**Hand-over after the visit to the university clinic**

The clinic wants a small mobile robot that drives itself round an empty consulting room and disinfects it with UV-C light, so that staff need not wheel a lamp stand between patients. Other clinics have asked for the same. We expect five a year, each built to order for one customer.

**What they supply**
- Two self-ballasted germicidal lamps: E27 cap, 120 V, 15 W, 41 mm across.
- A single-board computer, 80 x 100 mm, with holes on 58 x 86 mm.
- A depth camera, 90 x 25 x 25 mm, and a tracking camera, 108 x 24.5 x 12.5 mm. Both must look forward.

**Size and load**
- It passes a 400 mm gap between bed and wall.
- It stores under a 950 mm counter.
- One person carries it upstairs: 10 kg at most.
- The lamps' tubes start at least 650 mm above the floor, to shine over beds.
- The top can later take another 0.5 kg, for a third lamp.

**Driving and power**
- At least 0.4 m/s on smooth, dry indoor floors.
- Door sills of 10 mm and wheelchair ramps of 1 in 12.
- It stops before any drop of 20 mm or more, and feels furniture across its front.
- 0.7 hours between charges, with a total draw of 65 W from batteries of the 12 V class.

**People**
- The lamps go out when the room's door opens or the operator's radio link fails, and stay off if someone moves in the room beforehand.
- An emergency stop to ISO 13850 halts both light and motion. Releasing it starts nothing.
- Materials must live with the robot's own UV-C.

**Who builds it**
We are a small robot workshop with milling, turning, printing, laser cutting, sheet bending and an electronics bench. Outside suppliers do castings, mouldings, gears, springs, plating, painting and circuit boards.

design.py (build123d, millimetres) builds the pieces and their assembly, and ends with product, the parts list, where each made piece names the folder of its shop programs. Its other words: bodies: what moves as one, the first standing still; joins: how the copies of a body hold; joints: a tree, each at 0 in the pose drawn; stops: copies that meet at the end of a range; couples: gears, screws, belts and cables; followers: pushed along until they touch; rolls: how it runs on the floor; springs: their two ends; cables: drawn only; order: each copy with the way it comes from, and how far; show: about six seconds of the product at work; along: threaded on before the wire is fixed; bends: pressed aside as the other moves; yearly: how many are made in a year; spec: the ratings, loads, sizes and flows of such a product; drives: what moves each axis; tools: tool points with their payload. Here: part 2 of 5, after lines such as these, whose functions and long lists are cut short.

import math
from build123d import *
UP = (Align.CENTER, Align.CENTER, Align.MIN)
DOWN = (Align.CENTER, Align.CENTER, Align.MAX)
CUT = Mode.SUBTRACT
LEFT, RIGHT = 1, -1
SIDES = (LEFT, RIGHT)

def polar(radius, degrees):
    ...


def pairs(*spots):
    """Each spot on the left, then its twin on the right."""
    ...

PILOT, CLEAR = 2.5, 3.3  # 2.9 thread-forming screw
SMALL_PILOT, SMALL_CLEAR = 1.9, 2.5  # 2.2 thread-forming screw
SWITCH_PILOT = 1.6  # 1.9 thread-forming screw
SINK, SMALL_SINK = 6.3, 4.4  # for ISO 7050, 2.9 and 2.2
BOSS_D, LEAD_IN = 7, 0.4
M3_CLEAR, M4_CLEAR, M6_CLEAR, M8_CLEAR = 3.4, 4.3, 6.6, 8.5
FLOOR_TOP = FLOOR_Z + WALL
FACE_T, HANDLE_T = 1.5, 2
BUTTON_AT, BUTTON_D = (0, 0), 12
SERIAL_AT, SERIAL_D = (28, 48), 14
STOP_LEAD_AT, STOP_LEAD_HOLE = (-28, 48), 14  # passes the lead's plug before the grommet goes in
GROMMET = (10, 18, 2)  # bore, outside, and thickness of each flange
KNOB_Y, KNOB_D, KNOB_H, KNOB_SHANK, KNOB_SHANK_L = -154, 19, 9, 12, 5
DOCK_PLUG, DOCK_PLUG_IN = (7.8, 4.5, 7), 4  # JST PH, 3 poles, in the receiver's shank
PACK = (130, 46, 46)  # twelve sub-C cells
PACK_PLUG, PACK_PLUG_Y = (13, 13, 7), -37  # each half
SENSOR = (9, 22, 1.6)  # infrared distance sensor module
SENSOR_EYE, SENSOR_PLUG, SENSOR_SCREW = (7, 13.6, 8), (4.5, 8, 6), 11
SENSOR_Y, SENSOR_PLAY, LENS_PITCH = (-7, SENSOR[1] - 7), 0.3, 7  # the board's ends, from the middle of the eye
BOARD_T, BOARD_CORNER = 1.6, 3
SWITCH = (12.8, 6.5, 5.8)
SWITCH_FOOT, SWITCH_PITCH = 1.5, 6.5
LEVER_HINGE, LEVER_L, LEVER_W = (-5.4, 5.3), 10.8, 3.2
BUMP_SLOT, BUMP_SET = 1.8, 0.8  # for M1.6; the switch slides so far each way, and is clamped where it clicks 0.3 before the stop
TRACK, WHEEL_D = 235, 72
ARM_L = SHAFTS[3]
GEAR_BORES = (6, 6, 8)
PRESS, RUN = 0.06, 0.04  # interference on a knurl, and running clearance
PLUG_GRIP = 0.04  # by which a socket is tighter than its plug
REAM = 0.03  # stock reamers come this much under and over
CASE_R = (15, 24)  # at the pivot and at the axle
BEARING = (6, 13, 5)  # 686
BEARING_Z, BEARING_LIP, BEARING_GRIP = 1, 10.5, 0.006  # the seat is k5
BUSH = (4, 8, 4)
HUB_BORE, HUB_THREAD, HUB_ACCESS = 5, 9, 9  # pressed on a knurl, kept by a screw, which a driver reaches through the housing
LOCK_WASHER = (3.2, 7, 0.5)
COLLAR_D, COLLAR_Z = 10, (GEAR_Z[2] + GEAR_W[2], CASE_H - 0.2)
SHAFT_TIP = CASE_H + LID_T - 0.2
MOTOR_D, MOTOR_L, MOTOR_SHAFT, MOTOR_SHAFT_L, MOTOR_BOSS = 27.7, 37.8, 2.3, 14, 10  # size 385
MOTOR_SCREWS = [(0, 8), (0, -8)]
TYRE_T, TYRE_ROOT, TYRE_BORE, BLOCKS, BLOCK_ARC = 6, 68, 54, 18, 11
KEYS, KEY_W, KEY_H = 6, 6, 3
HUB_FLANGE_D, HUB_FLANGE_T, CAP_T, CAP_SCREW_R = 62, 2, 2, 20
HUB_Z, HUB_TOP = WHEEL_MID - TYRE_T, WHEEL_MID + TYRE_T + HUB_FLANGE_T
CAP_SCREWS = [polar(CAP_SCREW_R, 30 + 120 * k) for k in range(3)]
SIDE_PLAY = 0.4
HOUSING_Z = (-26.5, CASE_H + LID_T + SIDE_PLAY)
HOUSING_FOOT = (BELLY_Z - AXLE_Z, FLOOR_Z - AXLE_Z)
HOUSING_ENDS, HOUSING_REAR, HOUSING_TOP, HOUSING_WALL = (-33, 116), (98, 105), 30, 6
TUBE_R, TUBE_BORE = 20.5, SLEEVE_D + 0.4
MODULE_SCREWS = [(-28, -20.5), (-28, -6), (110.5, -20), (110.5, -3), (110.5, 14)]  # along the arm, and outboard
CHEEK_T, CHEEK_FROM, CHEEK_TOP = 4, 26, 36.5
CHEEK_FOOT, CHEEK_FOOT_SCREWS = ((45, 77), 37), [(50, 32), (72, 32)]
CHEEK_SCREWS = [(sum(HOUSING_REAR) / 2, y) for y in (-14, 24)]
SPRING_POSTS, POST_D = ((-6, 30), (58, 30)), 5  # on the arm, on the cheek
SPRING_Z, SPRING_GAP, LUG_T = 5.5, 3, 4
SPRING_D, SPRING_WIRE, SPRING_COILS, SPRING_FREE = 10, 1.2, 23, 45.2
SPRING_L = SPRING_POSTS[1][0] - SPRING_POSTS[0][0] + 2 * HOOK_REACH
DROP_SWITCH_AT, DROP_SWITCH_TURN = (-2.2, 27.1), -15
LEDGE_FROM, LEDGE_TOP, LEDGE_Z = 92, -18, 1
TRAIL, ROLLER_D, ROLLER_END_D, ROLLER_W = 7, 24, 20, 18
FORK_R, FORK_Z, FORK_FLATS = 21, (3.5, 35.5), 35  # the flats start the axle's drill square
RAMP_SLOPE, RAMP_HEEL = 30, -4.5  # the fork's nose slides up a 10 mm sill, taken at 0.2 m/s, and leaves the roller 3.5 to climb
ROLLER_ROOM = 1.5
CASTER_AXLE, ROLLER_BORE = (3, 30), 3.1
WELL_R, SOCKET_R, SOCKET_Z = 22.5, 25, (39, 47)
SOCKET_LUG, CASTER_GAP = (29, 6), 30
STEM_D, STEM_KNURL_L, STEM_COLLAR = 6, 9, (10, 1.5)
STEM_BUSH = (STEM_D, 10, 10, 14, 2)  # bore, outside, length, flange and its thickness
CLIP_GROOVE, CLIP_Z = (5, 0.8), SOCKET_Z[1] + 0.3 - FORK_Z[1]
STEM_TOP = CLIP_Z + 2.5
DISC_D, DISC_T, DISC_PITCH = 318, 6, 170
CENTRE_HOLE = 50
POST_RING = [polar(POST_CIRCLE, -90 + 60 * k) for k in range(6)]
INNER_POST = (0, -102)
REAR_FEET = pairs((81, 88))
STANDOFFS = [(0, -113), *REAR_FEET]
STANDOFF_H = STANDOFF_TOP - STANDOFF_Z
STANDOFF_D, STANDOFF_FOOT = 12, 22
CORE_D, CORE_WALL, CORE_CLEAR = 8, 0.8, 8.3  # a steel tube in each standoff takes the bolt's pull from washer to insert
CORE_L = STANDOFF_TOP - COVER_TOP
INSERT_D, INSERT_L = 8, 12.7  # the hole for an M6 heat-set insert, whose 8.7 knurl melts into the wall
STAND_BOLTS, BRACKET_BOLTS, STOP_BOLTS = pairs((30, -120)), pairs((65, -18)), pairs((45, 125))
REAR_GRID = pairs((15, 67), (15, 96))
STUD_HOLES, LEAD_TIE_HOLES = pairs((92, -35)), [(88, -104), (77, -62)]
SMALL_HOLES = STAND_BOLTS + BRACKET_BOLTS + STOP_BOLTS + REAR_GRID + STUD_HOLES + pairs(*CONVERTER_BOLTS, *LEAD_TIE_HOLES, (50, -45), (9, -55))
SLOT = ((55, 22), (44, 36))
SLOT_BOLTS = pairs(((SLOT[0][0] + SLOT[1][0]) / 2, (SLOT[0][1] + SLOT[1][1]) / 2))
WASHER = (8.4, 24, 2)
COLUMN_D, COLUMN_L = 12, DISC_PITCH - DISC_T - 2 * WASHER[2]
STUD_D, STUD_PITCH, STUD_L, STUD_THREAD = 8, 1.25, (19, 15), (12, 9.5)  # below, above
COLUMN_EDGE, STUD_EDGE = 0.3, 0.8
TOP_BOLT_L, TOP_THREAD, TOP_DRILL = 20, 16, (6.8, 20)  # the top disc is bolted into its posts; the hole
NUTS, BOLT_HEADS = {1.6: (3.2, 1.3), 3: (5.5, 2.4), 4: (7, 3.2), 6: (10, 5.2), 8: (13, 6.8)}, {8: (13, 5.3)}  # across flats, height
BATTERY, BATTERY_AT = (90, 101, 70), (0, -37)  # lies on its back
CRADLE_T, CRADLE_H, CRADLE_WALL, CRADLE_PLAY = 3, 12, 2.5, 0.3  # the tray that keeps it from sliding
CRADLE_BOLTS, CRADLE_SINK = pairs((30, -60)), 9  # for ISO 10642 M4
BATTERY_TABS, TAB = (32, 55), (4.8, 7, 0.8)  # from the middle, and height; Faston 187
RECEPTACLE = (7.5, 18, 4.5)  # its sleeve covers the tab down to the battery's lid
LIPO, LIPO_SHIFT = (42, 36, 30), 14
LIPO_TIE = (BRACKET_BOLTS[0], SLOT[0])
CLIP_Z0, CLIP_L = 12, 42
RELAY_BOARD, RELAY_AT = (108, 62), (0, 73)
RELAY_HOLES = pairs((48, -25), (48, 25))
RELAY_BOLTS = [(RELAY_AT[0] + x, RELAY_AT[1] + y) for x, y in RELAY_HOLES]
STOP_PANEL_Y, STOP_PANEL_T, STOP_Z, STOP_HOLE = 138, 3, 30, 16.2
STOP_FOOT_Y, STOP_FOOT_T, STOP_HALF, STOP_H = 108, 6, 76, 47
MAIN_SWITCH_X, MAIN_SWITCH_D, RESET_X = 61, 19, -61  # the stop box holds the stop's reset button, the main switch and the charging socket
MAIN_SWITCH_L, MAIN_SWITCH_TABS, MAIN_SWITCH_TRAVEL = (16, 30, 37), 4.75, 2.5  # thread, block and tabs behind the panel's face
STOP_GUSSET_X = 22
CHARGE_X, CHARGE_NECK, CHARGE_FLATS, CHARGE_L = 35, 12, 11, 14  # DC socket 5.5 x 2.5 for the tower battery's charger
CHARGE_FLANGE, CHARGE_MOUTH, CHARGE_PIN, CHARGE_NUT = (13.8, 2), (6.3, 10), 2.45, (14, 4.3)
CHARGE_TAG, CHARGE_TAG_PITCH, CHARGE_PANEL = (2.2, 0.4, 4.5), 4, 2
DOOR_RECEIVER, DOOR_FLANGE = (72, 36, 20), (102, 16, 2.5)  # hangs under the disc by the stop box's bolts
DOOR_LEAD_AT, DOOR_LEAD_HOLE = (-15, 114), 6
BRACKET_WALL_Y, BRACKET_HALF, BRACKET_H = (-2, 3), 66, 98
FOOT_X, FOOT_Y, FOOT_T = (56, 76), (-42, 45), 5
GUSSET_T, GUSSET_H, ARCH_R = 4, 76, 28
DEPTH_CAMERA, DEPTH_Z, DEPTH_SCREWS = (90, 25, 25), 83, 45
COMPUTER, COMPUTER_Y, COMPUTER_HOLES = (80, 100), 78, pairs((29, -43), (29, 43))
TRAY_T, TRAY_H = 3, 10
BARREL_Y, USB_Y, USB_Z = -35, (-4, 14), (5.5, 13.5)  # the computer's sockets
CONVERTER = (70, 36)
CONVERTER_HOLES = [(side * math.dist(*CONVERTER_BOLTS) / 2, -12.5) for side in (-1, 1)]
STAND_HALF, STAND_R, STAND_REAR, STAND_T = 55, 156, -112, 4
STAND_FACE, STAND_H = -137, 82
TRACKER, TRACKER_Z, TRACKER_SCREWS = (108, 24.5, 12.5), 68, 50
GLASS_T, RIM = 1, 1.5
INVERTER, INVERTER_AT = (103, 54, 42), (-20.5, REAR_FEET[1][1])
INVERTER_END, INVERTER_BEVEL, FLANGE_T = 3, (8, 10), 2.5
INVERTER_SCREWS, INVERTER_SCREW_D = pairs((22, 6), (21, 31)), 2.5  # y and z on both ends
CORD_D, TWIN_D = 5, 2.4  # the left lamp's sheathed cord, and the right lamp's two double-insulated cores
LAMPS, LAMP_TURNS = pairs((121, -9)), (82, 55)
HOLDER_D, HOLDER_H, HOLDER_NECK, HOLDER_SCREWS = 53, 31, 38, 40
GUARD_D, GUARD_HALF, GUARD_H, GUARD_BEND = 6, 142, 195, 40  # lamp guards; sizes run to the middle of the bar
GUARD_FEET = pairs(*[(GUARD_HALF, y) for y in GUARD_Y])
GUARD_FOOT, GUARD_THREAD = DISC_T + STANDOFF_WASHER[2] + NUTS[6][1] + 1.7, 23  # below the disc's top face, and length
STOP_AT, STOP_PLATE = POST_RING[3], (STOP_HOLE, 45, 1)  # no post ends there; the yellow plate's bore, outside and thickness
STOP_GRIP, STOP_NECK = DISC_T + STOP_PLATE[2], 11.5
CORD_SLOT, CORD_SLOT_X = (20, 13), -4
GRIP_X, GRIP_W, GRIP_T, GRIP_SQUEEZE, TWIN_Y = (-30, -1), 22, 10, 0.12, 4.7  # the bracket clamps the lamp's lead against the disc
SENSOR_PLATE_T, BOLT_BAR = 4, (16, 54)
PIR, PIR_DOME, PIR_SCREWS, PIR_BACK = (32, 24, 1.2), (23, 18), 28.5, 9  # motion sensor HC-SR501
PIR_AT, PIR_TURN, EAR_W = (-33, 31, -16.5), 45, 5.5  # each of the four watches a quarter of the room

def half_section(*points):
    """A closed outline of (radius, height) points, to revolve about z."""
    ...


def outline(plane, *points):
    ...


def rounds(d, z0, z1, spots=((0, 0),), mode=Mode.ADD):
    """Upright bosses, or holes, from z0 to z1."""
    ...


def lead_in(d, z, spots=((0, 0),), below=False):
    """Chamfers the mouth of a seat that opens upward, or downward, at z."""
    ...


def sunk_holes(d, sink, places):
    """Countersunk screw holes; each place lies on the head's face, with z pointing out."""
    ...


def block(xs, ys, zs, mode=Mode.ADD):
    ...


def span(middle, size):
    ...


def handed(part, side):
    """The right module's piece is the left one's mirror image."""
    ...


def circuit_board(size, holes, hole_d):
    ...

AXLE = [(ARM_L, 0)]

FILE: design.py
def wheel_shaft_profile():
    """Radius and height along the wheel shaft, from the wheel's end to the lid's."""
    seat, knurl, journal = (BEARING[0] + BEARING_GRIP) / 2, (GEAR_BORES[2] + PRESS) / 2, (BUSH[0] - 0.03) / 2
    spigot, shoulder = (HUB_BORE + PRESS) / 2, BEARING_Z + BEARING[2]
    return [(spigot - 0.3, HUB_Z), (spigot, HUB_Z + 0.3), (spigot, HUB_TOP), (seat - 0.15, HUB_TOP), (seat, HUB_TOP + 0.15), (seat, shoulder),
            (knurl - 0.3, shoulder), (knurl, shoulder + 0.3), (knurl, COLLAR_Z[0]), (COLLAR_D / 2, COLLAR_Z[0]),
            (COLLAR_D / 2, COLLAR_Z[1]), (journal, COLLAR_Z[1]), (journal, SHAFT_TIP - 0.3), (journal - 0.3, SHAFT_TIP)]


def make_wheel_shaft():
    """Knurled under the hub and under the output gear."""
    with BuildPart() as shaft:
        revolve(half_section((0, HUB_Z), *wheel_shaft_profile(), (0, SHAFT_TIP)), Axis.Z)
        rounds(3, HUB_Z, HUB_Z + HUB_THREAD, mode=CUT)  # M3
        rounds(2.5, HUB_Z, HUB_Z + HUB_THREAD + 2, mode=CUT)
    return shaft.part


def make_wheel_hub():
    with BuildPart() as hub:
        with BuildSketch(Plane.XY.offset(HUB_Z)):
            Circle(TYRE_BORE / 2)
            with PolarLocations(TYRE_BORE / 2, KEYS):
                Rectangle(2 * KEY_H + 0.4, KEY_W + 0.2, mode=CUT)
        extrude(amount=2 * TYRE_T)
        rounds(HUB_FLANGE_D, HUB_TOP - HUB_FLANGE_T, HUB_TOP)
        rounds(15, HUB_Z, HUB_TOP, [polar(14.5, 90 + 120 * k) for k in range(3)], CUT)
        rounds(HUB_BORE, HUB_Z, HUB_TOP, mode=CUT)
        lead_in(HUB_BORE - LEAD_IN, HUB_TOP)
        rounds(SMALL_PILOT, HUB_Z, HUB_Z + 9, CAP_SCREWS, CUT)
    return hub.part


def make_wheel_cap():
    with BuildPart() as cap:
        with BuildSketch():
            Circle(HUB_FLANGE_D / 2)
            Circle(LOCK_WASHER[1] / 2 + 0.5, mode=CUT)
            with Locations(*CAP_SCREWS):
                Circle(SMALL_CLEAR / 2, mode=CUT)
        extrude(amount=CAP_T)
    return cap.part


def make_tyre_ring():
    """Its blocks stand a quarter pitch off the keys, so the second ring, turned over, staggers the tread."""
    step = 360 / BLOCKS
    with BuildPart() as tyre:
        with BuildSketch():
            with BuildLine():
                for k in range(BLOCKS):
                    start, end = span((k + 0.25) * step, BLOCK_ARC)
                    CenterArc((0, 0), WHEEL_D / 2, start, BLOCK_ARC)
                    Line(polar(WHEEL_D / 2, end), polar(TYRE_ROOT / 2, end + 1))
                    CenterArc((0, 0), TYRE_ROOT / 2, end + 1, step - BLOCK_ARC - 2)
                    Line(polar(TYRE_ROOT / 2, start + step - 1), polar(WHEEL_D / 2, start + step))
            make_face()
            Circle(TYRE_BORE / 2, mode=CUT)
            with PolarLocations(TYRE_BORE / 2, KEYS):
                Rectangle(2 * KEY_H, KEY_W)
        extrude(amount=TYRE_T)
    return tyre.part


def wheel_housing(side):
    (inner, outer), (foot, seat) = HOUSING_Z, HOUSING_FOOT
    with BuildPart() as housing:
        # Inner wall, rear wall and the foot that closes the chassis' opening
        extrude(outline(Plane.XY.offset(inner), (-TUBE_R, foot), (HOUSING_REAR[1], foot), (HOUSING_REAR[1], HOUSING_TOP), (ARM_L, HOUSING_TOP),
                        (0, TUBE_R - 1), (-TUBE_R, 0)), HOUSING_WALL, dir=(0, 0, 1))
        block(HOUSING_REAR, (foot, HOUSING_TOP), HOUSING_Z)
        block((HOUSING_REAR[0], HOUSING_ENDS[1]), HOUSING_FOOT, HOUSING_Z)
        block((HOUSING_ENDS[0], 17), HOUSING_FOOT, (inner, -SIDE_PLAY))
        # Ledge of the lower stop
        block((LEDGE_FROM, HOUSING_REAR[0]), (foot, LEDGE_TOP), (LEDGE_Z, outer))
        # Pivot tube
        rounds(2 * TUBE_R, inner, -SIDE_PLAY)
        block((-12, 12), (seat, -12), (inner, -SIDE_PLAY))
        rounds(TUBE_BORE, inner, -SIDE_PLAY, mode=CUT)
        lead_in(TUBE_BORE, -SIDE_PLAY)
        rounds(HUB_ACCESS, inner, inner + HOUSING_WALL, AXLE, CUT)
        rounds(PILOT, outer - 12, outer, CHEEK_SCREWS, CUT)
        sunk_holes(CLEAR, SINK, [Location((x, foot, z), (90, 0, 0)) for x, z in MODULE_SCREWS])
    return handed(housing.part, side)


def make_left_housing():
    return wheel_housing(LEFT)


def make_right_housing():
    return wheel_housing(RIGHT)


# The drop switch hangs lever down over the pivot, where the lid's lobe swings under it.
DROP_SWITCH = Rot(0, 0, DROP_SWITCH_TURN) * Pos(*DROP_SWITCH_AT, HOUSING_Z[1] - SWITCH[2] / 2)
DROP_SWITCH_SCREWS = [tuple((DROP_SWITCH * Pos(k * SWITCH_PITCH / 2, 0, 0)).position)[:2] for k in (-1, 1)]


def wheel_cheek(side):
    face, foot, rear, post = HOUSING_Z[1], HOUSING_FOOT[0], HOUSING_REAR[1], SPRING_POSTS[1]
    stop_from = SPRING_Z + SPRING_D / 2 + 0.5
    horn = [(CHEEK_FROM - 8, CHEEK_TOP - 1), (-1.5, 31.5), (-1.5, 22), (CHEEK_FROM, 10)]  # carries the drop switch
    with BuildPart() as cheek:
        extrude(outline(Plane.XY.offset(face), (CHEEK_FROM, foot), (rear, foot), (rear, HOUSING_TOP), (ARM_L + 10, CHEEK_TOP),
                        (CHEEK_FROM, CHEEK_TOP), *horn), CHEEK_T, dir=(0, 0, 1))
        # Foot under the chassis' rim
        block(CHEEK_FOOT[0], HOUSING_FOOT, (face, CHEEK_FOOT[1]))
        sunk_holes(CLEAR, SINK, [Location((x, foot, z), (90, 0, 0)) for x, z in CHEEK_FOOT_SCREWS])
        # Upper stop, with the post for the spring
        block((ARM_L - 9, ARM_L + 10), (CASE_R[1], CHEEK_TOP), (stop_from, face))
        rounds(POST_D + 3, LUG_T + SPRING_GAP, stop_from, [post])
        rounds(POST_D, LUG_T, LUG_T + SPRING_GAP, [post])
        rounds(PILOT, LUG_T, LUG_T + 11, [post], CUT)
        rounds(CLEAR, face, face + CHEEK_T, CHEEK_SCREWS, CUT)
        with BuildSketch(Plane.XY.offset(face)):
            with Locations(*DROP_SWITCH_SCREWS):
                SlotCenterToCenter(2 * BUMP_SET, BUMP_SLOT, rotation=90 + DROP_SWITCH_TURN)
        extrude(amount=CHEEK_T, mode=CUT)
    return handed(cheek.part, side)


def make_left_cheek():
    return wheel_cheek(LEFT)


def make_right_cheek():
    return wheel_cheek(RIGHT)


def make_suspension_spring():
    bore, hook = SPRING_D - 2 * SPRING_WIRE, SPRING_D - 1.5 * SPRING_WIRE
    with BuildPart() as spring:
        with BuildSketch(Plane.XZ):
            with Locations((0, SPRING_L / 2)):
                SlotOverall(SPRING_L, SPRING_D - 0.4, rotation=90)
                SlotOverall(SPRING_L - SPRING_WIRE, bore + 0.4, rotation=90, mode=CUT)
        extrude(amount=SPRING_WIRE / 2, both=True)
        with BuildSketch(Plane.XY.offset(hook)):
            Circle(SPRING_D / 2)
            Circle(bore / 2, mode=CUT)
        extrude(amount=SPRING_L - 2 * hook)
    return spring.part


# ================================================================ Casters

def make_caster_socket():
    lugs = pairs(SOCKET_LUG)
    with BuildPart() as socket:
        with BuildSketch(Plane.XY.offset(FLOOR_TOP)):
            Circle(SOCKET_R)
            with Locations((0, SOCKET_LUG[1])):
                SlotCenterToCenter(2 * SOCKET_LUG[0], BOSS_D)
        extrude(amount=SOCKET_Z[1] - FLOOR_TOP)
        rounds(2 * WELL_R, FLOOR_TOP, SOCKET_Z[0], mode=CUT)
        rounds(STEM_BUSH[1] - REAM, *SOCKET_Z, mode=CUT)
        lead_in(STEM_BUSH[1] - REAM, SOCKET_Z[0], below=True)
        rounds(PILOT, FLOOR_TOP, FLOOR_TOP + 12, lugs, CUT)
    return socket.part


def make_caster_fork():
    sole, front, roof = FORK_Z[0], TRAIL - ROLLER_D / 2 - ROLLER_ROOM, ROLLER_D + ROLLER_ROOM
    nose = sole + (FORK_R + RAMP_HEEL) * math.tan(math.radians(RAMP_SLOPE))
    with BuildPart() as fork:
        rounds(2 * FORK_R, *FORK_Z)
        fillet(fork.edges().group_by(Axis.Z)[0], 8)
        block(span(0, FORK_FLATS), span(0, 2 * WELL_R), (0, SOCKET_Z[0]), Mode.INTERSECT)
        extrude(outline(Plane.YZ, (-FORK_R, sole), (RAMP_HEEL, sole), (-FORK_R, nose)), FORK_R, both=True, mode=CUT)
        # The roller's pocket is open behind; its front wall follows the roller down to the ramp's heel
        pocket = [(RAMP_HEEL, sole), (FORK_R, sole), (FORK_R, roof), (front, roof), (front, sole + 5.5), (RAMP_HEEL, sole + 2)]
        extrude(outline(Plane.YZ, *pocket), ROLLER_W / 2 + 0.3, both=True, mode=CUT)
        rounds(STEM_D, ROLLER_D, FORK_Z[1], mode=CUT)
        lead_in(STEM_D, FORK_Z[1])
        with Locations(Location((0, TRAIL, ROLLER_D / 2), (0, 90, 0))):
            Cylinder((CASTER_AXLE[0] - REAM) / 2, 2 * FORK_R, mode=CUT)
    return fork.part


def caster_stem_profile():
    """Radius and height along the stem; z = 0 is the fork's top."""
    knurl, journal = (STEM_D + PRESS) / 2, (STEM_D - RUN) / 2
    return [(knurl - 0.4, -STEM_KNURL_L), (knurl, 0.4 - STEM_KNURL_L), (knurl, 0), (STEM_COLLAR[0] / 2, 0), (STEM_COLLAR[0] / 2, STEM_COLLAR[1]),
            (journal, STEM_COLLAR[1]), (journal, STEM_TOP - 0.4), (journal - 0.4, STEM_TOP)]


def make_caster_stem():
    with BuildPart() as stem:
        revolve(half_section((0, -STEM_KNURL_L), *caster_stem_profile(), (0, STEM_TOP)), Axis.Z)
        rounds(STEM_D, CLIP_Z, CLIP_Z + CLIP_GROOVE[1], mode=CUT)
        rounds(CLIP_GROOVE[0], CLIP_Z, CLIP_Z + CLIP_GROOVE[1])
    return stem.part


def make_caster_roller():
    bore, end = ROLLER_BORE / 2, ROLLER_W / 2
    with BuildPart() as roller:
        with BuildSketch(Plane.XZ):
            with BuildLine():
                ThreePointArc((ROLLER_END_D / 2, -end), (ROLLER_D / 2, 0), (ROLLER_END_D / 2, end))
                Polyline((ROLLER_END_D / 2, end), (bore, end), (bore, -end), (ROLLER_END_D / 2, -end))
            make_face()
        revolve(axis=Axis.Z)
    return roller.part


# ================================================================ Tower

def make_standoff():
    foot, shank = STANDOFF_FOOT / 2, STANDOFF_D / 2
    with BuildPart() as standoff:
        with BuildSketch(Plane.XZ):
            with BuildLine():
                Polyline((shank, 10), (shank, STANDOFF_H), (CORE_CLEAR / 2, STANDOFF_H), (CORE_CLEAR / 2, 0), (foot, 0), (foot, 3))
                RadiusArc((foot, 3), (shank, 10), 8)
            make_face()
        revolve(axis=Axis.Z)
    return standoff.part


def make_standoff_core():
    return make_ring(CORE_D - 2 * CORE_WALL, CORE_D, CORE_L)


def disc(*own_holes, cord_slots=()):
    """All four discs share one pattern of holes and slots; z = 0 is the underside."""
    with BuildPart() as plate:
        with BuildSketch():
            Circle(DISC_D / 2)
            Circle(CENTRE_HOLE / 2, mode=CUT)
            for d, spots in ((M8_CLEAR, POST_RING + [INNER_POST]), (M4_CLEAR, SMALL_HOLES), *own_holes):
                with Locations(*spots):
                    Circle(d / 2, mode=CUT)
            for spot in cord_slots:
                with Locations(spot):
                    RectangleRounded(*CORD_SLOT, 3, mode=CUT)
            for middle, end in zip(SLOT_BOLTS, pairs(SLOT[0])):
                SlotCenterPoint(middle, end, M4_CLEAR, mode=CUT)
        extrude(amount=DISC_T)
    return plate.part


HOLDER_BOLTS = [(x, y + k * HOLDER_SCREWS / 2) for x, y in LAMPS for k in (-1, 1)]


def make_bottom_disc():
    # Its own holes lie under washers, tray, board and stop box
    return disc((M6_CLEAR, STANDOFFS), (M4_CLEAR, CRADLE_BOLTS + RELAY_BOLTS), (DOOR_LEAD_HOLE, [DOOR_LEAD_AT]))


def make_middle_disc():
    return disc((M8_CLEAR, REAR_FEET + STOP_BOLTS[:1]))  # the last passes the stop button's lead


def make_top_disc():
    slots = pairs((LAMPS[0][0] + CORD_SLOT_X, LAMPS[0][1]))  # under the lamp holders, like their bolts
    return disc((M8_CLEAR, REAR_FEET), (M4_CLEAR, HOLDER_BOLTS), (M6_CLEAR, GUARD_FEET), (STOP_HOLE, [STOP_AT]), cord_slots=slots)


def make_lamp_guard():
    """A hoop of round bar over both lamps; z = 0 is the disc's top face."""
    half, high, r = GUARD_HALF, GUARD_H, GUARD_BEND
    bend = r - polar(r, 45)[0]
    with BuildPart() as guard:
        with BuildLine(Plane.XZ) as path:
            Line((-half, -GUARD_FOOT), (-half, high - r))
            ThreePointArc((-half, high - r), (bend - half, high - bend), (r - half, high))
            Line((r - half, high), (half - r, high))
            ThreePointArc((half - r, high), (half - bend, high - bend), (half, high - r))
            Line((half, high - r), (half, -GUARD_FOOT))
        with BuildSketch(Plane.XY.offset(-GUARD_FOOT)):
            with Locations((-half, 0)):
                Circle(GUARD_D / 2)
        sweep(path=path.line)
    return guard.part


def make_stop_plate():
    return make_ring(*STOP_PLATE)


def make_post():
    """z = 0 is the lower shoulder; both studs are M8."""
    with BuildPart() as post:
        rounds(COLUMN_D, 0, COLUMN_L)
        chamfer(post.edges().filter_by(GeomType.CIRCLE), COLUMN_EDGE)
        rounds(STUD_D, -STUD_L[0], COLUMN_L + STUD_L[1])
        ends = post.edges().filter_by(GeomType.CIRCLE).group_by(Axis.Z)
        chamfer(ends[0] + ends[-1], STUD_EDGE)
    return post.part


def make_top_post():
    """z = 0 is the lower shoulder; the stud and the tapped hole are M8."""
    with BuildPart() as post:
        rounds(COLUMN_D, 0, COLUMN_L)
        chamfer(post.edges().filter_by(GeomType.CIRCLE), COLUMN_EDGE)
        rounds(STUD_D, -STUD_L[0], 0)
        chamfer(post.edges().group_by(Axis.Z)[0], STUD_EDGE)
        rounds(TOP_DRILL[0], COLUMN_L - TOP_DRILL[1], COLUMN_L, mode=CUT)
        rounds(STUD_D, COLUMN_L - TOP_THREAD, COLUMN_L, mode=CUT)
        lead_in(STUD_D, COLUMN_L)
    return post.part


def make_camera_stand():
    with BuildPart() as stand:
        # Foot: its front follows the disc's rim, its back clears the post's washer
        with BuildSketch():
            Circle(STAND_R)
            with Locations((0, STAND_REAR)):
                Rectangle(2 * STAND_HALF, STAND_R, align=(Align.CENTER, Align.MAX), mode=Mode.INTERSECT)
            with Locations(INNER_POST):
                Circle(WASHER[1] / 2 + 1, mode=CUT)
            with Locations(*STAND_BOLTS):
                Circle(M4_CLEAR / 2, mode=CUT)
        extrude(amount=STAND_T)
        # Plate, centre rib and the round boss at its root
        block(span(0, 2 * STAND_HALF), (STAND_FACE, STAND_FACE + STAND_T), (STAND_T, STAND_H))
        rib_top = TRACKER_Z - TRACKER[1] / 2 - 0.5
        extrude(outline(Plane.YZ, (STAND_FACE, STAND_T), (STAND_FACE, rib_top), (STAND_FACE - 4, rib_top), (5 - STAND_R, STAND_T)), STAND_T / 2,
                both=True)
        with Locations((0, STAND_FACE, STAND_T)):
            Cone(7.5, 5.5, 5, align=UP)
        with Locations(*[Location((side * TRACKER_SCREWS / 2, STAND_FACE, TRACKER_Z), (-90, 0, 0)) for side in SIDES]):
            Cylinder(M3_CLEAR / 2, STAND_T, align=UP, mode=CUT)
    return stand.part


def make_camera_bracket():
    front, back = BRACKET_WALL_Y
    with BuildPart() as bracket:
        # Feet, each with a rear tab for the disc's slot
        with BuildSketch():
            with Locations(*pairs((sum(FOOT_X) / 2, sum(FOOT_Y) / 2))):
                RectangleRounded(FOOT_X[1] - FOOT_X[0], FOOT_Y[1] - FOOT_Y[0], 3)
            with Locations(*pairs((SLOT_BOLTS[0][0] + 2, SLOT_BOLTS[0][1]))):
                RectangleRounded(16, 16, 3)
            with Locations(*BRACKET_BOLTS, *SLOT_BOLTS):
                Circle(M4_CLEAR / 2, mode=CUT)
            with Locations(*[(x, y + k * 10) for x, y in BRACKET_BOLTS for k in (-1, 1)]):
                Circle(1.5, mode=CUT)
        extrude(amount=FOOT_T)
        # Wall with an arch over the disc's centre hole, and gussets
        block(span(0, 2 * BRACKET_HALF), BRACKET_WALL_Y, (0, BRACKET_H))
        with Locations(Rot(90, 0, 0)):
            Cylinder(ARCH_R, 20, mode=CUT)
        for side in SIDES:
            plane = Plane.YZ.offset(side * (FOOT_X[0] + GUSSET_T / 2))
            extrude(outline(plane, (FOOT_Y[0] + 3, FOOT_T), (back + 14, FOOT_T), (back, GUSSET_H), (front, GUSSET_H)), GUSSET_T / 2, both=True)
        with Locations(*[Location((side * DEPTH_SCREWS / 2, front, DEPTH_Z), (-90, 0, 0)) for side in SIDES]):
            Cylinder(M3_CLEAR / 2, back - front, align=UP, mode=CUT)
    return bracket.part

def make_computer_tray():
    bosses = [(x, y + COMPUTER_Y) for x, y in COMPUTER_HOLES]
    with BuildPart() as tray:
        with BuildSketch():
            with Locations((0, COMPUTER_Y)):
                RectangleRounded(*[2 * v + 10 for v in COMPUTER_HOLES[2]], 5)
            with Locations(POST_RING[3]):
                Circle(WASHER[1] / 2 + 2, mode=CUT)
            with Locations(*REAR_GRID):
                Circle(M4_CLEAR / 2, mode=CUT)
        extrude(amount=TRAY_T)
        rounds(6, TRAY_T, TRAY_H, bosses)
        rounds(SMALL_PILOT, 1.5, TRAY_H, bosses, CUT)
    return tray.part


def make_battery_tray():
    room = [size + 2 * CRADLE_PLAY for size in BATTERY[:2]]
    with BuildPart() as tray:
        with BuildSketch():
            with Locations(BATTERY_AT):
                RectangleRounded(*[size + 2 * CRADLE_WALL for size in room], CRADLE_WALL)
            Circle(CENTRE_HOLE / 2, mode=CUT)
        extrude(amount=CRADLE_H)
        block(*[span(middle, size) for middle, size in zip(BATTERY_AT, room)], (CRADLE_T, CRADLE_H), CUT)
        with Locations(*[(x, y, CRADLE_T) for x, y in CRADLE_BOLTS]):
            CounterSinkHole(M4_CLEAR / 2, CRADLE_SINK / 2, counter_sink_angle=90)
    return tray.part


def make_stop_box():
    rear = STOP_PANEL_Y - STOP_PANEL_T
    gusset = [(rear, STOP_FOOT_T), (STOP_FOOT_Y, STOP_FOOT_T), (rear, STOP_H - 2)]
    with BuildPart() as box:
        with BuildSketch(Plane.XZ.offset(-STOP_PANEL_Y)) as panel:
            Rectangle(2 * STOP_HALF, STOP_H, align=(Align.CENTER, Align.MIN))
            fillet(panel.vertices().group_by(Axis.Y)[-1], 8)
            for x, d in ((MAIN_SWITCH_X, MAIN_SWITCH_D + 0.3), (RESET_X, BUTTON_D + 0.3)):  # for 19 and 12 mm panel buttons
                with Locations((x, STOP_Z)):
                    Circle(d / 2, mode=CUT)
            with BuildSketch(mode=CUT):  # two flats keep the charging socket from turning
                with Locations((CHARGE_X, STOP_Z)):
                    Circle(CHARGE_NECK / 2 + 0.15)
                    Rectangle(2 * CHARGE_NECK, CHARGE_FLATS + 0.3, mode=Mode.INTERSECT)
        extrude(amount=STOP_PANEL_T)
        block(span(0, 2 * STOP_HALF), (STOP_FOOT_Y, rear), (0, STOP_FOOT_T))
        for side in SIDES:
            extrude(outline(Plane.YZ.offset(side * STOP_GUSSET_X), *gusset), 1.5, both=True)
        rounds(M4_CLEAR, 0, STOP_FOOT_T, STOP_BOLTS, CUT)
        rounds(DOOR_LEAD_HOLE, 0, STOP_FOOT_T, [DOOR_LEAD_AT], CUT)
    return box.part


# A motion sensor's back, in its bracket: z is the way it looks, and y is up.
PIR_SEATS = [Pos(PIR_AT[0], k * PIR_AT[1], PIR_AT[2]) * Rot(0, 0, 90 + k * PIR_TURN) * Rot(90, 0, 0) for k in (-1, 1)]


def make_sensor_bracket():
    """z = 0 lies against the top disc; the lamp holder's bolts hold it."""
    bolts, reach = [(0, k * HOLDER_SCREWS / 2) for k in (-1, 1)], (PIR_SCREWS + EAR_W) / 2
    with BuildPart() as bracket:
        # Plate from the bolts to both sensors' ears
        corners = [tuple((PIR_SEATS[1] * Pos(x, 0, z)).position)[:2] for x, z in ((-reach, 0), (reach, 0), (reach, -PIR_BACK))]
        edge = [(0, BOLT_BAR[1] / 2), *corners, (GRIP_X[0], GRIP_W / 2)]
        extrude(outline(Plane.XY, *edge, *[(x, -y) for x, y in edge[::-1]]), SENSOR_PLATE_T, dir=(0, 0, -1))
        with Locations(*PIR_SEATS):
            for x, _ in pairs((PIR_SCREWS / 2, 0)):
                block(span(x, EAR_W), (-EAR_W / 2 - 1, -PIR_AT[2]), (-PIR_BACK, 0))
            rounds(SWITCH_PILOT, -PIR_BACK, 0, pairs((PIR_SCREWS / 2, 0)), CUT)
        # Stiff bar between the bolts, and the jaw that grips the lamp's lead
        with BuildSketch():
            RectangleRounded(*BOLT_BAR, 4)
            Rectangle(-GRIP_X[0], GRIP_W, align=(Align.MAX, Align.CENTER))
        extrude(amount=-GRIP_T)
        with Locations(*[Location((x, y, -GRIP_T), (180, 0, 0)) for x, y in bolts]):
            CounterBoreHole(M4_CLEAR / 2, 4.5, GRIP_T - SENSOR_PLATE_T)
        for y, d in ((0, CORD_D), (-TWIN_Y, TWIN_D), (TWIN_Y, TWIN_D)):
            block(GRIP_X, span(y, d), ((GRIP_SQUEEZE - 1) * d, 0), CUT)
    return bracket.part


def make_relay_board():
    return circuit_board(RELAY_BOARD, RELAY_HOLES, M4_CLEAR)


def make_converter_board():
    return circuit_board(CONVERTER, CONVERTER_HOLES, M4_CLEAR)


# ================================================================ Standard parts

def pan_screw(d, length, head_d, head_h, pointed=False):
    tip = [(0.1 * d, -length), (d / 2, 0.8 * d - length)] if pointed else [(0.38 * d, -length), (d / 2, 0.12 * d - length)]
    with BuildPart() as screw:
        revolve(half_section((0, -length), *tip, (d / 2, 0), (head_d / 2, 0), (head_d / 2, 0.5 * head_h), (0.42 * head_d, 0.85 * head_h),
                             (0.3 * head_d, head_h), (0, head_h)), Axis.Z)
        with Locations(Pos(0, 0, head_h), Location((0, 0, head_h), (0, 0, 90))):
            Box(0.55 * head_d, 0.2 * d, head_h, mode=CUT)  # cross recess
    return screw.part


def make_tapping_screw(d, length):
    return pan_screw(d, length, 1.9 * d, 0.83 * d, pointed=True)


def make_sunk_tapping_screw(d, length):
    """ISO 7050."""
    head, cone = {2.2: (3.8, SMALL_SINK), 2.9: (5.5, SINK)}[d]
    with BuildPart() as screw:
        revolve(half_section((0, -length), (0.1 * d, -length), (d / 2, 0.8 * d - length), (d / 2, (d - cone) / 2), (head / 2, (head - cone) / 2),
                             (head / 2, 0), (0, 0)), Axis.Z)
        with Locations(Rot(0, 0, 0), Rot(0, 0, 90)):
            Box(0.55 * head, 0.2 * d, 0.8 * d, mode=CUT)  # cross recess
    return screw.part


def make_machine_screw(d, length):
    """ISO 7045."""
    return pan_screw(d, length, *{1.6: (3.2, 1.3), 3: (5.6, 2.4), 4: (8, 3.1)}[d])


def make_hexagon_bolt(d, length):
    """ISO 4017."""
    flats, high = BOLT_HEADS[d]
    with BuildPart() as bolt:
        with BuildSketch():
            RegularPolygon(flats / 2, 6, major_radius=False)
        extrude(amount=high)
        revolve(half_section((0, 0), (0.6 * flats, 0), (0.6 * flats, 0.85 * high), (flats / 2 - 0.2, high), (0, high)), Axis.Z, mode=Mode.INTERSECT)
        rounds(d, -length, 0)
        chamfer(bolt.edges().group_by(Axis.Z)[0], 0.1 * d)
    return bolt.part


def make_cap_screw(d, length):
    """ISO 4762."""
    head, key = {2.5: (4.5, 2), 6: (10, 5)}[d]
    with BuildPart() as screw:
        rounds(d, -length, 0)
        rounds(head, 0, d)
        with BuildSketch(Plane.XY.offset(d)):
            RegularPolygon(key / 2, 6, major_radius=False)
        extrude(amount=-0.55 * d, mode=CUT)
    return screw.part


def make_sunk_screw(d, length):
    """ISO 10642."""
    head, key = 1.12 * d, {3: 2, 4: 2.5}[d]
    with BuildPart() as screw:
        revolve(half_section((0, -length), (d / 2, -length), (d / 2, d / 2 - head), (head, 0), (0, 0)), Axis.Z)
        with BuildSketch():
            RegularPolygon(key / 2, 6, major_radius=False)
        extrude(amount=-0.43 * d, mode=CUT)
    return screw.part


def make_nut(d):
    flats, high = NUTS[d]
    with BuildPart() as nut:
        with BuildSketch():
            RegularPolygon(flats / 2, 6, major_radius=False)
            Circle(d / 2, mode=CUT)
        extrude(amount=high)
        edge = 0.12 * high
        revolve(half_section((0, 0), (flats / 2, 0), (0.6 * flats, edge), (0.6 * flats, high - edge), (flats / 2, high), (0, high)), Axis.Z,
                mode=Mode.INTERSECT)
    return nut.part


def make_ring(bore, outside, length):
    """Washers, spacers, bushes, inserts and bearing rings, standing on z = 0."""
    with BuildPart() as ring:
        rounds(outside, 0, length)
        Hole(bore / 2)
    return ring.part


def make_insert():
    with BuildPart() as insert:
        rounds(INSERT_D, -INSERT_L, 0)
        chamfer(insert.edges().group_by(Axis.Z)[0], LEAD_IN)
        Hole(3)
    return insert.part


def make_grommet():
    """Its groove takes the centre panel, whose underside is z = 0."""
    bore, outside, flange = GROMMET
    with BuildPart() as grommet:
        rounds(outside, -flange, 0)
        rounds(STOP_LEAD_HOLE, 0, FACE_T)
        rounds(outside, FACE_T, FACE_T + flange)
        ends = grommet.edges().group_by(Axis.Z)
        fillet(ends[0] + ends[-1], 1)
        Hole(bore / 2)
    return grommet.part


def make_dowel(d, length):
    with BuildPart() as dowel:
        rounds(d, 0, length)
        chamfer(dowel.edges().filter_by(GeomType.CIRCLE), 0.3)
    return dowel.part


def make_stem_bush():
    bore, outside, length, flange, thick = STEM_BUSH
    with BuildPart() as bush:
        rounds(outside, thick - length, 0)
        rounds(flange, 0, thick)
        Hole(bore / 2)
    return bush.part


def make_e_clip():
    """DIN 6799, size 5."""
    with BuildPart() as clip:
        with BuildSketch():
            Circle(5.5)
            Circle(CLIP_GROOVE[0] / 2, mode=CUT)
            Rectangle(6, 4.1, align=(Align.MIN, Align.CENTER), mode=CUT)
        extrude(amount=0.7)
    return clip.part


def make_solder_tag():
    with BuildPart() as tag:
        with BuildSketch():
            Circle(3.2)
            Rectangle(10, 3, align=(Align.MIN, Align.CENTER))
            Circle(1.6, mode=CUT)
        extrude(amount=0.4)
    return tag.part


def cable_tie(path, width, thick, head_at):
    """A strap drawn tight round a path in the xz plane, with its head at head_at."""
    with BuildPart() as tie:
        with BuildSketch(Plane.XZ):
            add(offset(path, thick))
            add(path, mode=CUT)
            with Locations(head_at):
                Rectangle(1.7 * width, 1.7 * width)
            add(path, mode=CUT)
        extrude(amount=width / 2, both=True)
    return tie.part


def tie_through_disc(holes, load):
    """Over a load of (u, z) corners, down two holes whose near edges are at holes, and under the disc."""
    return outline(Plane.XY, (holes[0], -DISC_T), (holes[1], -DISC_T), (holes[1], 0), *load, (holes[0], 0))


def make_battery_strap():
    front, rear = span(BATTERY_AT[1], BATTERY[1])
    top = CRADLE_T + BATTERY[2]
    path = outline(Plane.XY, (INNER_POST[1] + 3.45, -DISC_T), (0.3 - CENTRE_HOLE / 2, -DISC_T), (rear, CRADLE_T), (rear, top), (front, top),
                   (INNER_POST[1] + 3.45, 0))
    return cable_tie(path, 4.8, 1.3, (-60, -DISC_T - 1))


def make_pack_tie():
    reach, half = math.dist(*LIPO_TIE) / 2 - 1.7, LIPO[1] / 2
    return cable_tie(tie_through_disc((-reach, reach), [(half, LIPO[2]), (-half, LIPO[2])]), 2.5, 1, (0, -DISC_T - 1))


INVERTER_TIE = (pairs(SLOT[1])[1], STOP_BOLTS[1])


def make_inverter_tie():
    (_, near), (_, far), middle = *INVERTER_TIE, INVERTER_AT[1]
    corners = [(middle + y, z) for y, z in inverter_section()[2:6]]
    return cable_tie(tie_through_disc((near + 0.4, far - 1.5), corners), 2.5, 1, (middle, -DISC_T - 1))


def make_lead_tie():
    reach = math.dist(*LEAD_TIE_HOLES) / 2 - 1.7
    return cable_tie(tie_through_disc((-reach, reach), [(reach - 3, 9), (3 - reach, 7)]), 2.5, 1, (reach - 5, 10))


def make_post_tie():
    """Round a post at the origin and the leads that lie on its +x side."""
    with BuildPart() as tie:
        with BuildSketch():
            with Locations((2.5, 0)):
                SlotCenterToCenter(5, COLUMN_D + 2)
                with Locations((0, COLUMN_D / 2 + 2)):
                    Rectangle(4.5, 4)
                SlotCenterToCenter(5, COLUMN_D, mode=CUT)
        extrude(amount=2.5)
    return tie.part


def make_tailed_tie():
    """Round the foot of a post; its uncut tail ends in a curl."""
    r = COLUMN_D / 2
    with BuildPart() as tie:
        with BuildSketch(Plane.XZ):
            Polygon((r, 0.5), (28, 7), (28, 12), (22, 10), (r, 2.5), align=None)
            with Locations(Location((24.5, 15), 62)):
                SlotOverall(16, 7)
                SlotOverall(14, 5, mode=CUT)
        extrude(amount=1.25, both=True)
        rounds(COLUMN_D + 2, 0, 2.5)
        rounds(COLUMN_D, 0, 2.5, mode=CUT)
    return tie.part


def make_twist_tie():
    """Drawn tight round two 4 mm cables that run along z."""
    with BuildPart() as tie:
        with BuildSketch():
            SlotCenterToCenter(4, 5.4, rotation=90)
            Rectangle(22, 1, rotation=35)
            SlotCenterToCenter(4, 3.4, rotation=90, mode=CUT)
        extrude(amount=1, both=True)
    return tie.part


def make_bundle_tie(d, tail):
    """Round leads that run along z; its tail stands out of its head."""
    with BuildPart() as tie:
        with BuildSketch():
            Circle(d / 2 + 1)
            with Locations((d / 2 + 2, 0)):
                Rectangle(4, 4.5)
                Rectangle(2 + tail, 1, align=(Align.MIN, Align.CENTER))
            Circle(d / 2, mode=CUT)
        extrude(amount=1.25, both=True)
    return tie.part


def make_lead_sleeve():
    """Shrunk on two 2.4 mm cores that run along z."""
    with BuildPart() as sleeve:
        with BuildSketch():
            SlotCenterToCenter(2.5, 3.4)
            SlotCenterToCenter(2.5, 2.2, mode=CUT)
        extrude(amount=4, both=True)
    return sleeve.part


# ================================================================ Bought units of the base

def make_motor():
    with BuildPart() as motor:
        rounds(MOTOR_D, 5.5 - MOTOR_L, 0)
        fillet(motor.edges().group_by(Axis.Z)[-1], 0.9)
        rounds(MOTOR_D - 1, -MOTOR_L, 0.5 - MOTOR_L + 5)
        rounds(MOTOR_BOSS, -MOTOR_L - 2, 2)
        for x in (-9, 9):
            block(span(x, 0.5), span(0, 2.8), (-MOTOR_L - 2.5, -MOTOR_L))  # terminals
        Hole(MOTOR_SHAFT / 2 + 0.02)
        rounds(2.5, -6, 0, MOTOR_SCREWS, CUT)
    return motor.part


def make_motor_shaft():
    """With the encoder's magnet disc on its tail."""
    with BuildPart() as shaft:
        rounds(MOTOR_SHAFT, -MOTOR_L - 8, MOTOR_SHAFT_L)
        rounds(13, -MOTOR_L - 8, -MOTOR_L - 5)
    return shaft.part


def make_encoder_board():
    back = -MOTOR_L - 4
    with BuildPart() as board:
        rounds(MOTOR_D - 1, back, back + 1.5)
        Hole(2.5)
        with PolarLocations(8.5, 2, start_angle=-45, angular_range=180):
            block(span(0, 1.5), span(0, 4), (back - 4, back))  # Hall switches
        block((-12, -7.5), span(0, 11), (back - 5, back))  # six-way socket
    return board.part


def make_switch_case():
    length, high, thick = SWITCH
    with BuildPart() as case:
        block(span(0, length), (-SWITCH_FOOT, high - SWITCH_FOOT), span(0, thick))
        chamfer(case.edges().filter_by(Axis.Z), 0.4)
        for x in (-5.08, 0, 5.08):
            block(span(x, 0.5), (-SWITCH_FOOT - 3.5, -SWITCH_FOOT), span(0, 1.2))
        rounds(2, *span(0, thick), [(k * SWITCH_PITCH / 2, 0) for k in (-1, 1)], CUT)
        rounds(1.3, *span(0, LEVER_W + 0.2), [LEVER_HINGE], CUT)
    return case.part


def make_switch_lever():
    """Hinged at the origin, lying along +x."""
    with BuildPart() as lever:
        rounds(1.2, *span(0, LEVER_W))
        block((0, LEVER_L), span(0, 0.3), span(0, LEVER_W))
    return lever.part


def make_sensor_board():
    """z = 0 is the face with the eye; the socket stands on the other."""
    wide, _, thick = SENSOR
    with BuildPart() as board:
        block(span(0, wide), SENSOR_Y, (0, thick))
        block(span(0, SENSOR_PLUG[0]), span(0, SENSOR_PLUG[1]), (thick, thick + SENSOR_PLUG[2]))
        rounds(3, 0, thick, [(0, SENSOR_SCREW)], CUT)
    return board.part


def make_sensor_eye():
    with BuildPart() as eye:
        block(span(0, SENSOR_EYE[0]), span(0, SENSOR_EYE[1]), (1 - SENSOR_EYE[2], 0))
        rounds(5, -SENSOR_EYE[2], 0, [(0, k * LENS_PITCH / 2) for k in (-1, 1)])
    return eye.part


def make_dock_receiver():
    with BuildPart() as knob:
        rounds(KNOB_D, 0, KNOB_H)
        fillet(knob.edges().group_by(Axis.Z)[-1], 2.5)
        with Locations((0, 0, KNOB_H)):
            Cone(1, KNOB_D / 2 - 3.5, 2, align=DOWN, mode=CUT)  # conical mirror
        rounds(KNOB_SHANK, -KNOB_SHANK_L, 0)
        block(*[span(0, size - PLUG_GRIP) for size in DOCK_PLUG[:2]], (-KNOB_SHANK_L, DOCK_PLUG_IN - KNOB_SHANK_L), CUT)
    return knob.part


def make_dock_plug():
    with BuildPart() as plug:
        Box(*DOCK_PLUG, align=DOWN)
    return plug.part


def make_pack_plug():
    length, wide, high = PACK_PLUG
    with BuildPart() as plug:
        block((0, length), span(0, wide), (0, high))
        block((-4, length - 3), span(0, 3.5), (high, high + 1.5))  # latch
    return plug.part


def make_pack_socket():
    length, wide, high = PACK_PLUG
    with BuildPart() as socket:
        block((-length, 0), span(0, wide), (0, high))
    return socket.part


def make_base_pack():
    with BuildPart() as pack:
        Box(*PACK, align=UP)
        fillet(pack.edges().filter_by(Axis.X), 9)
    return pack.part


def make_power_button():
    with BuildPart() as button:
        rounds(BUTTON_D + 5, 0, 2)
        rounds(BUTTON_D, -11, 0)
        rounds(BUTTON_D - 2.8, -1.5, 2, mode=CUT)
        for x in (-2.5, 2.5):
            block(span(x, 0.5), span(0, 2.5), (-15, -11))  # terminals
    return button.part


def make_button_cap():
    with BuildPart() as cap:
        rounds(BUTTON_D - 3, 0, 4.5)
        fillet(cap.edges().group_by(Axis.Z)[-1], 1)
    return cap.part


def make_serial_socket():
    with BuildPart() as socket:
        rounds(SERIAL_D + 4, 0, 2)
        rounds(SERIAL_D, -13, 0)
        rounds(9.5 - PLUG_GRIP, -6, 2, mode=CUT)  # seven-pin mini-DIN
    return socket.part


def make_panel_nut(d):
    with BuildPart() as nut:
        with BuildSketch():
            RegularPolygon(d / 2 + 1.5, 6, major_radius=False)
            Circle(d / 2, mode=CUT)
        extrude(amount=-3)
    return nut.part


def make_round_plug(pin_d, pin_l, grip_d, grip_l):
    """A moulded plug: its pin points to -z."""
    with BuildPart() as plug:
        revolve(half_section((0, -pin_l), (pin_d / 2, -pin_l), (pin_d / 2, 0), (grip_d / 2, 0), (grip_d / 2, 0.7 * grip_l), (2.8, 0.75 * grip_l),
                             (2.5, grip_l), (0, grip_l)), Axis.Z)
    return plug.part


# ================================================================ Bought units of the tower

def make_battery():
    wide, length, high = BATTERY
    with BuildPart() as battery:
        Box(*BATTERY, align=UP)
        fillet(battery.edges().filter_by(Axis.Y), 3)
        with BuildSketch(Plane.XZ.offset(14 - length / 2)):
            with Locations((0, high / 2)):
                Rectangle(wide + 2, high + 2)
                RectangleRounded(wide - 1, high - 1, 3, mode=CUT)
        extrude(amount=0.8, mode=CUT)  # seam of the lid
        for side in SIDES:
            block(span(side * BATTERY_TABS[0], TAB[0]), (length / 2, length / 2 + TAB[1]), span(BATTERY_TABS[1], TAB[2]))
    return battery.part


def make_tab_receptacle():
    """Its mouth lies on y = 0."""
    wide, length, high = RECEPTACLE
    with BuildPart() as receptacle:
        block(span(0, wide), (0, length), span(0, high))
        fillet(receptacle.edges().filter_by(Axis.Y), 1)
        block(span(0, TAB[0] - PLUG_GRIP), (0, TAB[1] + 0.5), span(0, TAB[2] - PLUG_GRIP), CUT)
    return receptacle.part


def make_lithium_pack():
    with BuildPart() as pack:
        Box(*LIPO, align=UP)
        fillet(pack.edges().filter_by(Axis.Z), 2)
    return pack.part


def make_t_plug():
    with BuildPart() as plug:
        block((-4, 4), span(0, 13.5), (0, 7.5))
        for x in (-2, 0, 2):
            block(span(x, 0.8), span(0, 14), (7, 7.5), CUT)  # grip ribs
    return plug.part


def make_t_socket():
    with BuildPart() as socket:
        block((-12, -4), span(0, 8), (0, 6))
    return socket.part


def make_balance_plug():
    with BuildPart() as plug:
        block(span(0, 20), span(0, 5), (0, 5))
        block(span(0, 16), (2.5, 3.3), (3.5, 5))
    return plug.part


def make_fuse_holder():
    with BuildPart() as holder:
        Box(24, 15, 13, align=UP)
        fillet(holder.edges().filter_by(Axis.X), 3)
        block(span(0, 16), span(0, 9), (13, 17))  # cap over the blade fuse
    return holder.part


def make_clip_jaws():
    """Shut on an M4 stud that stands up to z = 7."""
    with BuildPart() as jaws:
        extrude(outline(Plane.XZ, (-2.6, 0), (-2, 0), (-2, 9), (2, 9), (2, 0), (2.6, 0), (3.5, 12), (3, 26), (-3, 26), (-3.5, 12)), 1.8, both=True)
    return jaws.part


def make_clip_boot():
    with BuildPart() as boot:
        with BuildSketch(Plane.XZ):
            with BuildLine():
                Spline((4.6, 5), (6.6, 18), (5.4, 31), (2.4, CLIP_L))
                Polyline((2.4, CLIP_L), (0, CLIP_L), (0, 26), (4, 26), (4, 5), (4.6, 5))
            make_face()
        revolve(axis=Axis.Z)
    return boot.part


def make_stop_body():
    with BuildPart() as body:
        rounds(20, 0, 5)
        fillet(body.edges().group_by(Axis.Z)[-1], 1.2)
        rounds(16, -STOP_NECK, 0)
        rounds(13.4, 0, 5, mode=CUT)
    return body.part


def make_stop_head():
    with BuildPart() as head:
        rounds(30, 13, 27)
        fillet(head.edges().group_by(Axis.Z)[-1], 7)
        rounds(13.1, 4.2, 13)
    return head.part


def make_stop_nut():
    with BuildPart() as nut:
        rounds(20, -STOP_GRIP - 4, -STOP_GRIP)
        Hole(8)
    return nut.part


def make_stop_contacts():
    with BuildPart() as contacts:
        block(span(0, 20), span(0, 20), (-STOP_NECK - 6, -STOP_NECK))
        for x in (-4.4, 4.4):
            block(span(x, 8.5), span(0, 17.8), (-STOP_NECK - 18.5, -STOP_NECK - 6))
            for y in (-6.6, 6.6):
                block(span(x, 2.8), span(y, 0.5), (-STOP_NECK - 24.5, -STOP_NECK - 18.5))
    return contacts.part


def make_main_switch():
    threaded, deep, tabs = MAIN_SWITCH_L
    with BuildPart() as switch:
        rounds(MAIN_SWITCH_D + 3, 0, 2)
        chamfer(switch.edges().group_by(Axis.Z)[-1], 0.8)
        rounds(MAIN_SWITCH_D, -threaded, 0)
        rounds(MAIN_SWITCH_D - 2, -deep, 0)
        for k in (-1, 0, 1):
            block(span(k * MAIN_SWITCH_TABS, 0.5), span(0, 2.8), (-tabs, -deep))
        rounds(14.7, -0.5 - MAIN_SWITCH_TRAVEL, 2, mode=CUT)
    return switch.part


def make_main_switch_cap():
    with BuildPart() as cap:
        rounds(14.5, -0.5, 2.3)
        fillet(cap.edges().group_by(Axis.Z)[-1], 0.25)
    return cap.part


def make_charge_socket():
    with BuildPart() as socket:
        rounds(CHARGE_NECK, -CHARGE_L, 0)
        Box(CHARGE_NECK, CHARGE_FLATS, 2 * CHARGE_L, mode=Mode.INTERSECT)
        rounds(CHARGE_FLANGE[0], 0, CHARGE_FLANGE[1])
        chamfer(socket.edges().group_by(Axis.Z)[-1], 0.5)
        rounds(CHARGE_MOUTH[0], CHARGE_FLANGE[1] - CHARGE_MOUTH[1], CHARGE_FLANGE[1], mode=CUT)
    return socket.part


def make_charge_contacts():
    """The centre pin, and the tags of pin, sleeve and switch."""
    wide, thick, length = CHARGE_TAG
    with BuildPart() as contacts:
        rounds(CHARGE_PIN, CHARGE_FLANGE[1] - CHARGE_MOUTH[1], CHARGE_FLANGE[1] - 1)
        fillet(contacts.edges().group_by(Axis.Z)[-1], 0.7)
        for k in (-1, 0, 1):
            block(span(0, wide), span(k * CHARGE_TAG_PITCH, thick), (-CHARGE_L - length, -CHARGE_L))
    return contacts.part


def make_charge_nut():
    flats, high = CHARGE_NUT
    with BuildPart() as nut:
        with BuildSketch(Plane.XY.offset(-CHARGE_PANEL)):
            RegularPolygon(flats / 2, 6, major_radius=False, rotation=30)
            Circle(CHARGE_NECK / 2 + 0.02, mode=CUT)
        extrude(amount=-high)
    return nut.part


def make_door_receiver():
    """Its back lies on z = 0, and lets the lead out."""
    with BuildPart() as receiver:
        Box(*DOOR_RECEIVER, align=DOWN)
        fillet(receiver.edges().filter_by(Axis.Z), 4)
        chamfer(receiver.edges().group_by(Axis.Z)[0], 1)
        with BuildSketch():
            SlotOverall(*DOOR_FLANGE[:2])
            with Locations(*[(x, 0) for x, _ in STOP_BOLTS]):
                Circle(M4_CLEAR / 2, mode=CUT)
        extrude(amount=-DOOR_FLANGE[2])
    return receiver.part


def make_motion_sensor():
    """z = 0 is the board's back."""
    with BuildPart() as board:
        Box(*PIR, align=UP)
        rounds(2, 0, PIR[2], pairs((PIR_SCREWS / 2, 0)), CUT)
        block(span(0, 8), (-11, -8.5), (-PIR_BACK, 0))  # three-pin header
        for x in (-4, 4):
            block(span(x, 6.5), (5, 11.5), (-6, 0))  # trimmers for range and delay
        rounds(4, -7, 0, pairs((8.5, -8)))  # capacitors
    return board.part


def make_motion_lens():
    wide, high = PIR_DOME
    r = wide / 2 - 0.2
    with BuildPart() as lens:
        block(span(0, wide), span(0, wide), (PIR[2], PIR[2] + 3.5))
        with BuildSketch(Plane.XZ):
            with BuildLine():
                Polyline((0, high), (0, PIR[2]), (r, PIR[2]), (r, high - r))
                RadiusArc((r, high - r), (0, high), -r)
            make_face()
        revolve(axis=Axis.Z)
    return lens.part


def camera_case(size, corner, screws):
    """Its back lies on z = 0, with two M3 holes; the glass sits in its front."""
    wide, high, deep = size
    with BuildPart() as case:
        with BuildSketch():
            RectangleRounded(wide, high, corner)
        extrude(amount=deep)
        with BuildSketch(Plane.XY.offset(deep)):
            RectangleRounded(wide - 2 * RIM, high - 2 * RIM, corner - RIM)
        extrude(amount=-GLASS_T, mode=CUT)
        rounds(3, 0, 5, pairs((screws / 2, 0)), CUT)
        block((-wide / 2, 6 - wide / 2), span(0, 8.4 - PLUG_GRIP), span(USB_DEPTH, 2.6 - PLUG_GRIP), CUT)  # USB socket
    return case.part


def camera_glass(size, corner, eyes, eye_d):
    with BuildPart() as glass:
        with BuildSketch(Plane.XY.offset(size[2])):
            RectangleRounded(size[0] - 2 * RIM, size[1] - 2 * RIM, corner - RIM)
            with Locations(*[(x, 0) for x in eyes]):
                Circle(eye_d / 2, mode=CUT)
        extrude(amount=-GLASS_T)
    return glass.part


def make_lens(d):
    with BuildPart() as lens:
        revolve(half_section((0, 0), (d / 2, 0), (d / 2, GLASS_T), (0.24 * d, GLASS_T), (0.22 * d, 0.4), (0.2 * d, GLASS_T + 0.3),
                             (0.1 * d, GLASS_T + 0.9), (0, GLASS_T + 1)), Axis.Z)
    return lens.part


USB_DEPTH, PLUG_SLEEVE = 6, 8
DEPTH_EYES, DEPTH_EYE_D = (-32.5, -17.5, 3, 32.5), 9


def make_usb_plug(shell, grip):
    """Its shell points to +x from the origin; wide side along y."""
    with BuildPart() as plug:
        block((-grip[0], 0), span(0, grip[1]), span(0, grip[2]))
        fillet(plug.edges().filter_by(Axis.X), 2)
        block((0, shell[0]), span(0, shell[1]), span(0, shell[2]))
        with Locations(Location((-grip[0], 0, 0), (0, -90, 0))):
            Cone(3.3, 2.6, PLUG_SLEEVE, align=UP)
    return plug.part


CAMERA_PLUG = ((6, 8.4, 2.6), (25, 14, 7))
A_PLUG = ((9, 12, 4.5), (18, 15, 7.4))


def make_radio():
    """A wireless adapter that is little more than its USB plug."""
    shell, grip = A_PLUG
    with BuildPart() as radio:
        block((-7, 0), span(0, grip[1]), span(0, grip[2]))
        fillet(radio.edges().filter_by(Axis.X), 2)
        block((0, shell[0]), span(0, shell[1]), span(0, shell[2]))
    return radio.part


def make_computer_board():
    wide, length = COMPUTER
    with BuildPart() as board:
        with BuildSketch():
            RectangleRounded(wide, length, 3)
            with Locations(*COMPUTER_HOLES):
                Circle(1.35, mode=CUT)
        extrude(amount=BOARD_T)
        block((-8, 36), span(0, 70), (BOARD_T, 9))  # processor module
        block((-18, -13), span(0, 51), (BOARD_T, 10))  # 40-pin header
        # Heat sink
        block((-6, 34), span(0, 58), (9, 12))
        for k in range(12):
            block((-6, 34), span(-28.3 + 5.15 * k, 1.3), (12, 26))
    return board.part


def make_computer_sockets():
    edge = -COMPUTER[0] / 2
    with BuildPart() as sockets:
        block((edge, edge + 14), (BARREL_Y - 3, 38), (BOARD_T, 3))
        for y, wide, high in ((BARREL_Y, 9, 12), (-21, 16, 18), (USB_Y[0], 15, 18), (USB_Y[1], 15, 18), (31, 15, 15)):
            block((edge, edge + 14), span(y, wide), (BOARD_T, high))
        for y in USB_Y:
            for z in USB_Z:
                block((edge, edge + A_PLUG[0][0]), span(y, A_PLUG[0][1] - PLUG_GRIP), span(z, A_PLUG[0][2] - PLUG_GRIP), CUT)
        with Locations(Location((edge, BARREL_Y, 7.5), (0, 90, 0))):
            Cylinder((5.5 - PLUG_GRIP) / 2, 9, align=UP, mode=CUT)  # 5.5 x 2.1 barrel socket
    return sockets.part


def inverter_section():
    half, high, (inset, drop) = INVERTER[1] / 2, INVERTER[2], INVERTER_BEVEL
    return [(-half, 0), (half, 0), (half, high - drop), (half - inset, high), (inset - half, high), (-half, high - drop)]


def make_inverter_case():
    half, (inset, drop), high = INVERTER[0] / 2 - INVERTER_END, INVERTER_BEVEL, INVERTER[2]
    with BuildPart() as case:
        extrude(outline(Plane.YZ, *inverter_section()), half, both=True)
        block(span(0, 2 * half), span(0, INVERTER[1] - 2 * inset - 8), (high - 1, high), CUT)
        for side in SIDES:
            for z in range(7, high - drop, 7):
                block(span(0, 2 * half), span(side * INVERTER[1] / 2, 2), span(z, 2.5), CUT)  # cooling flutes
    return case.part


def make_inverter_lid():
    with BuildPart() as lid:
        block(span(0, INVERTER[0] - 2 * INVERTER_END), span(0, INVERTER[1] - 2 * INVERTER_BEVEL[0] - 8), (INVERTER[2] - 1, INVERTER[2]))
    return lid.part


def inverter_screw_places(way):
    """On the outlet's end for way 1, and on the other for -1."""
    return [Location((way * INVERTER[0] / 2, y, z), (0, way * 90, 0)) for y, z in INVERTER_SCREWS]
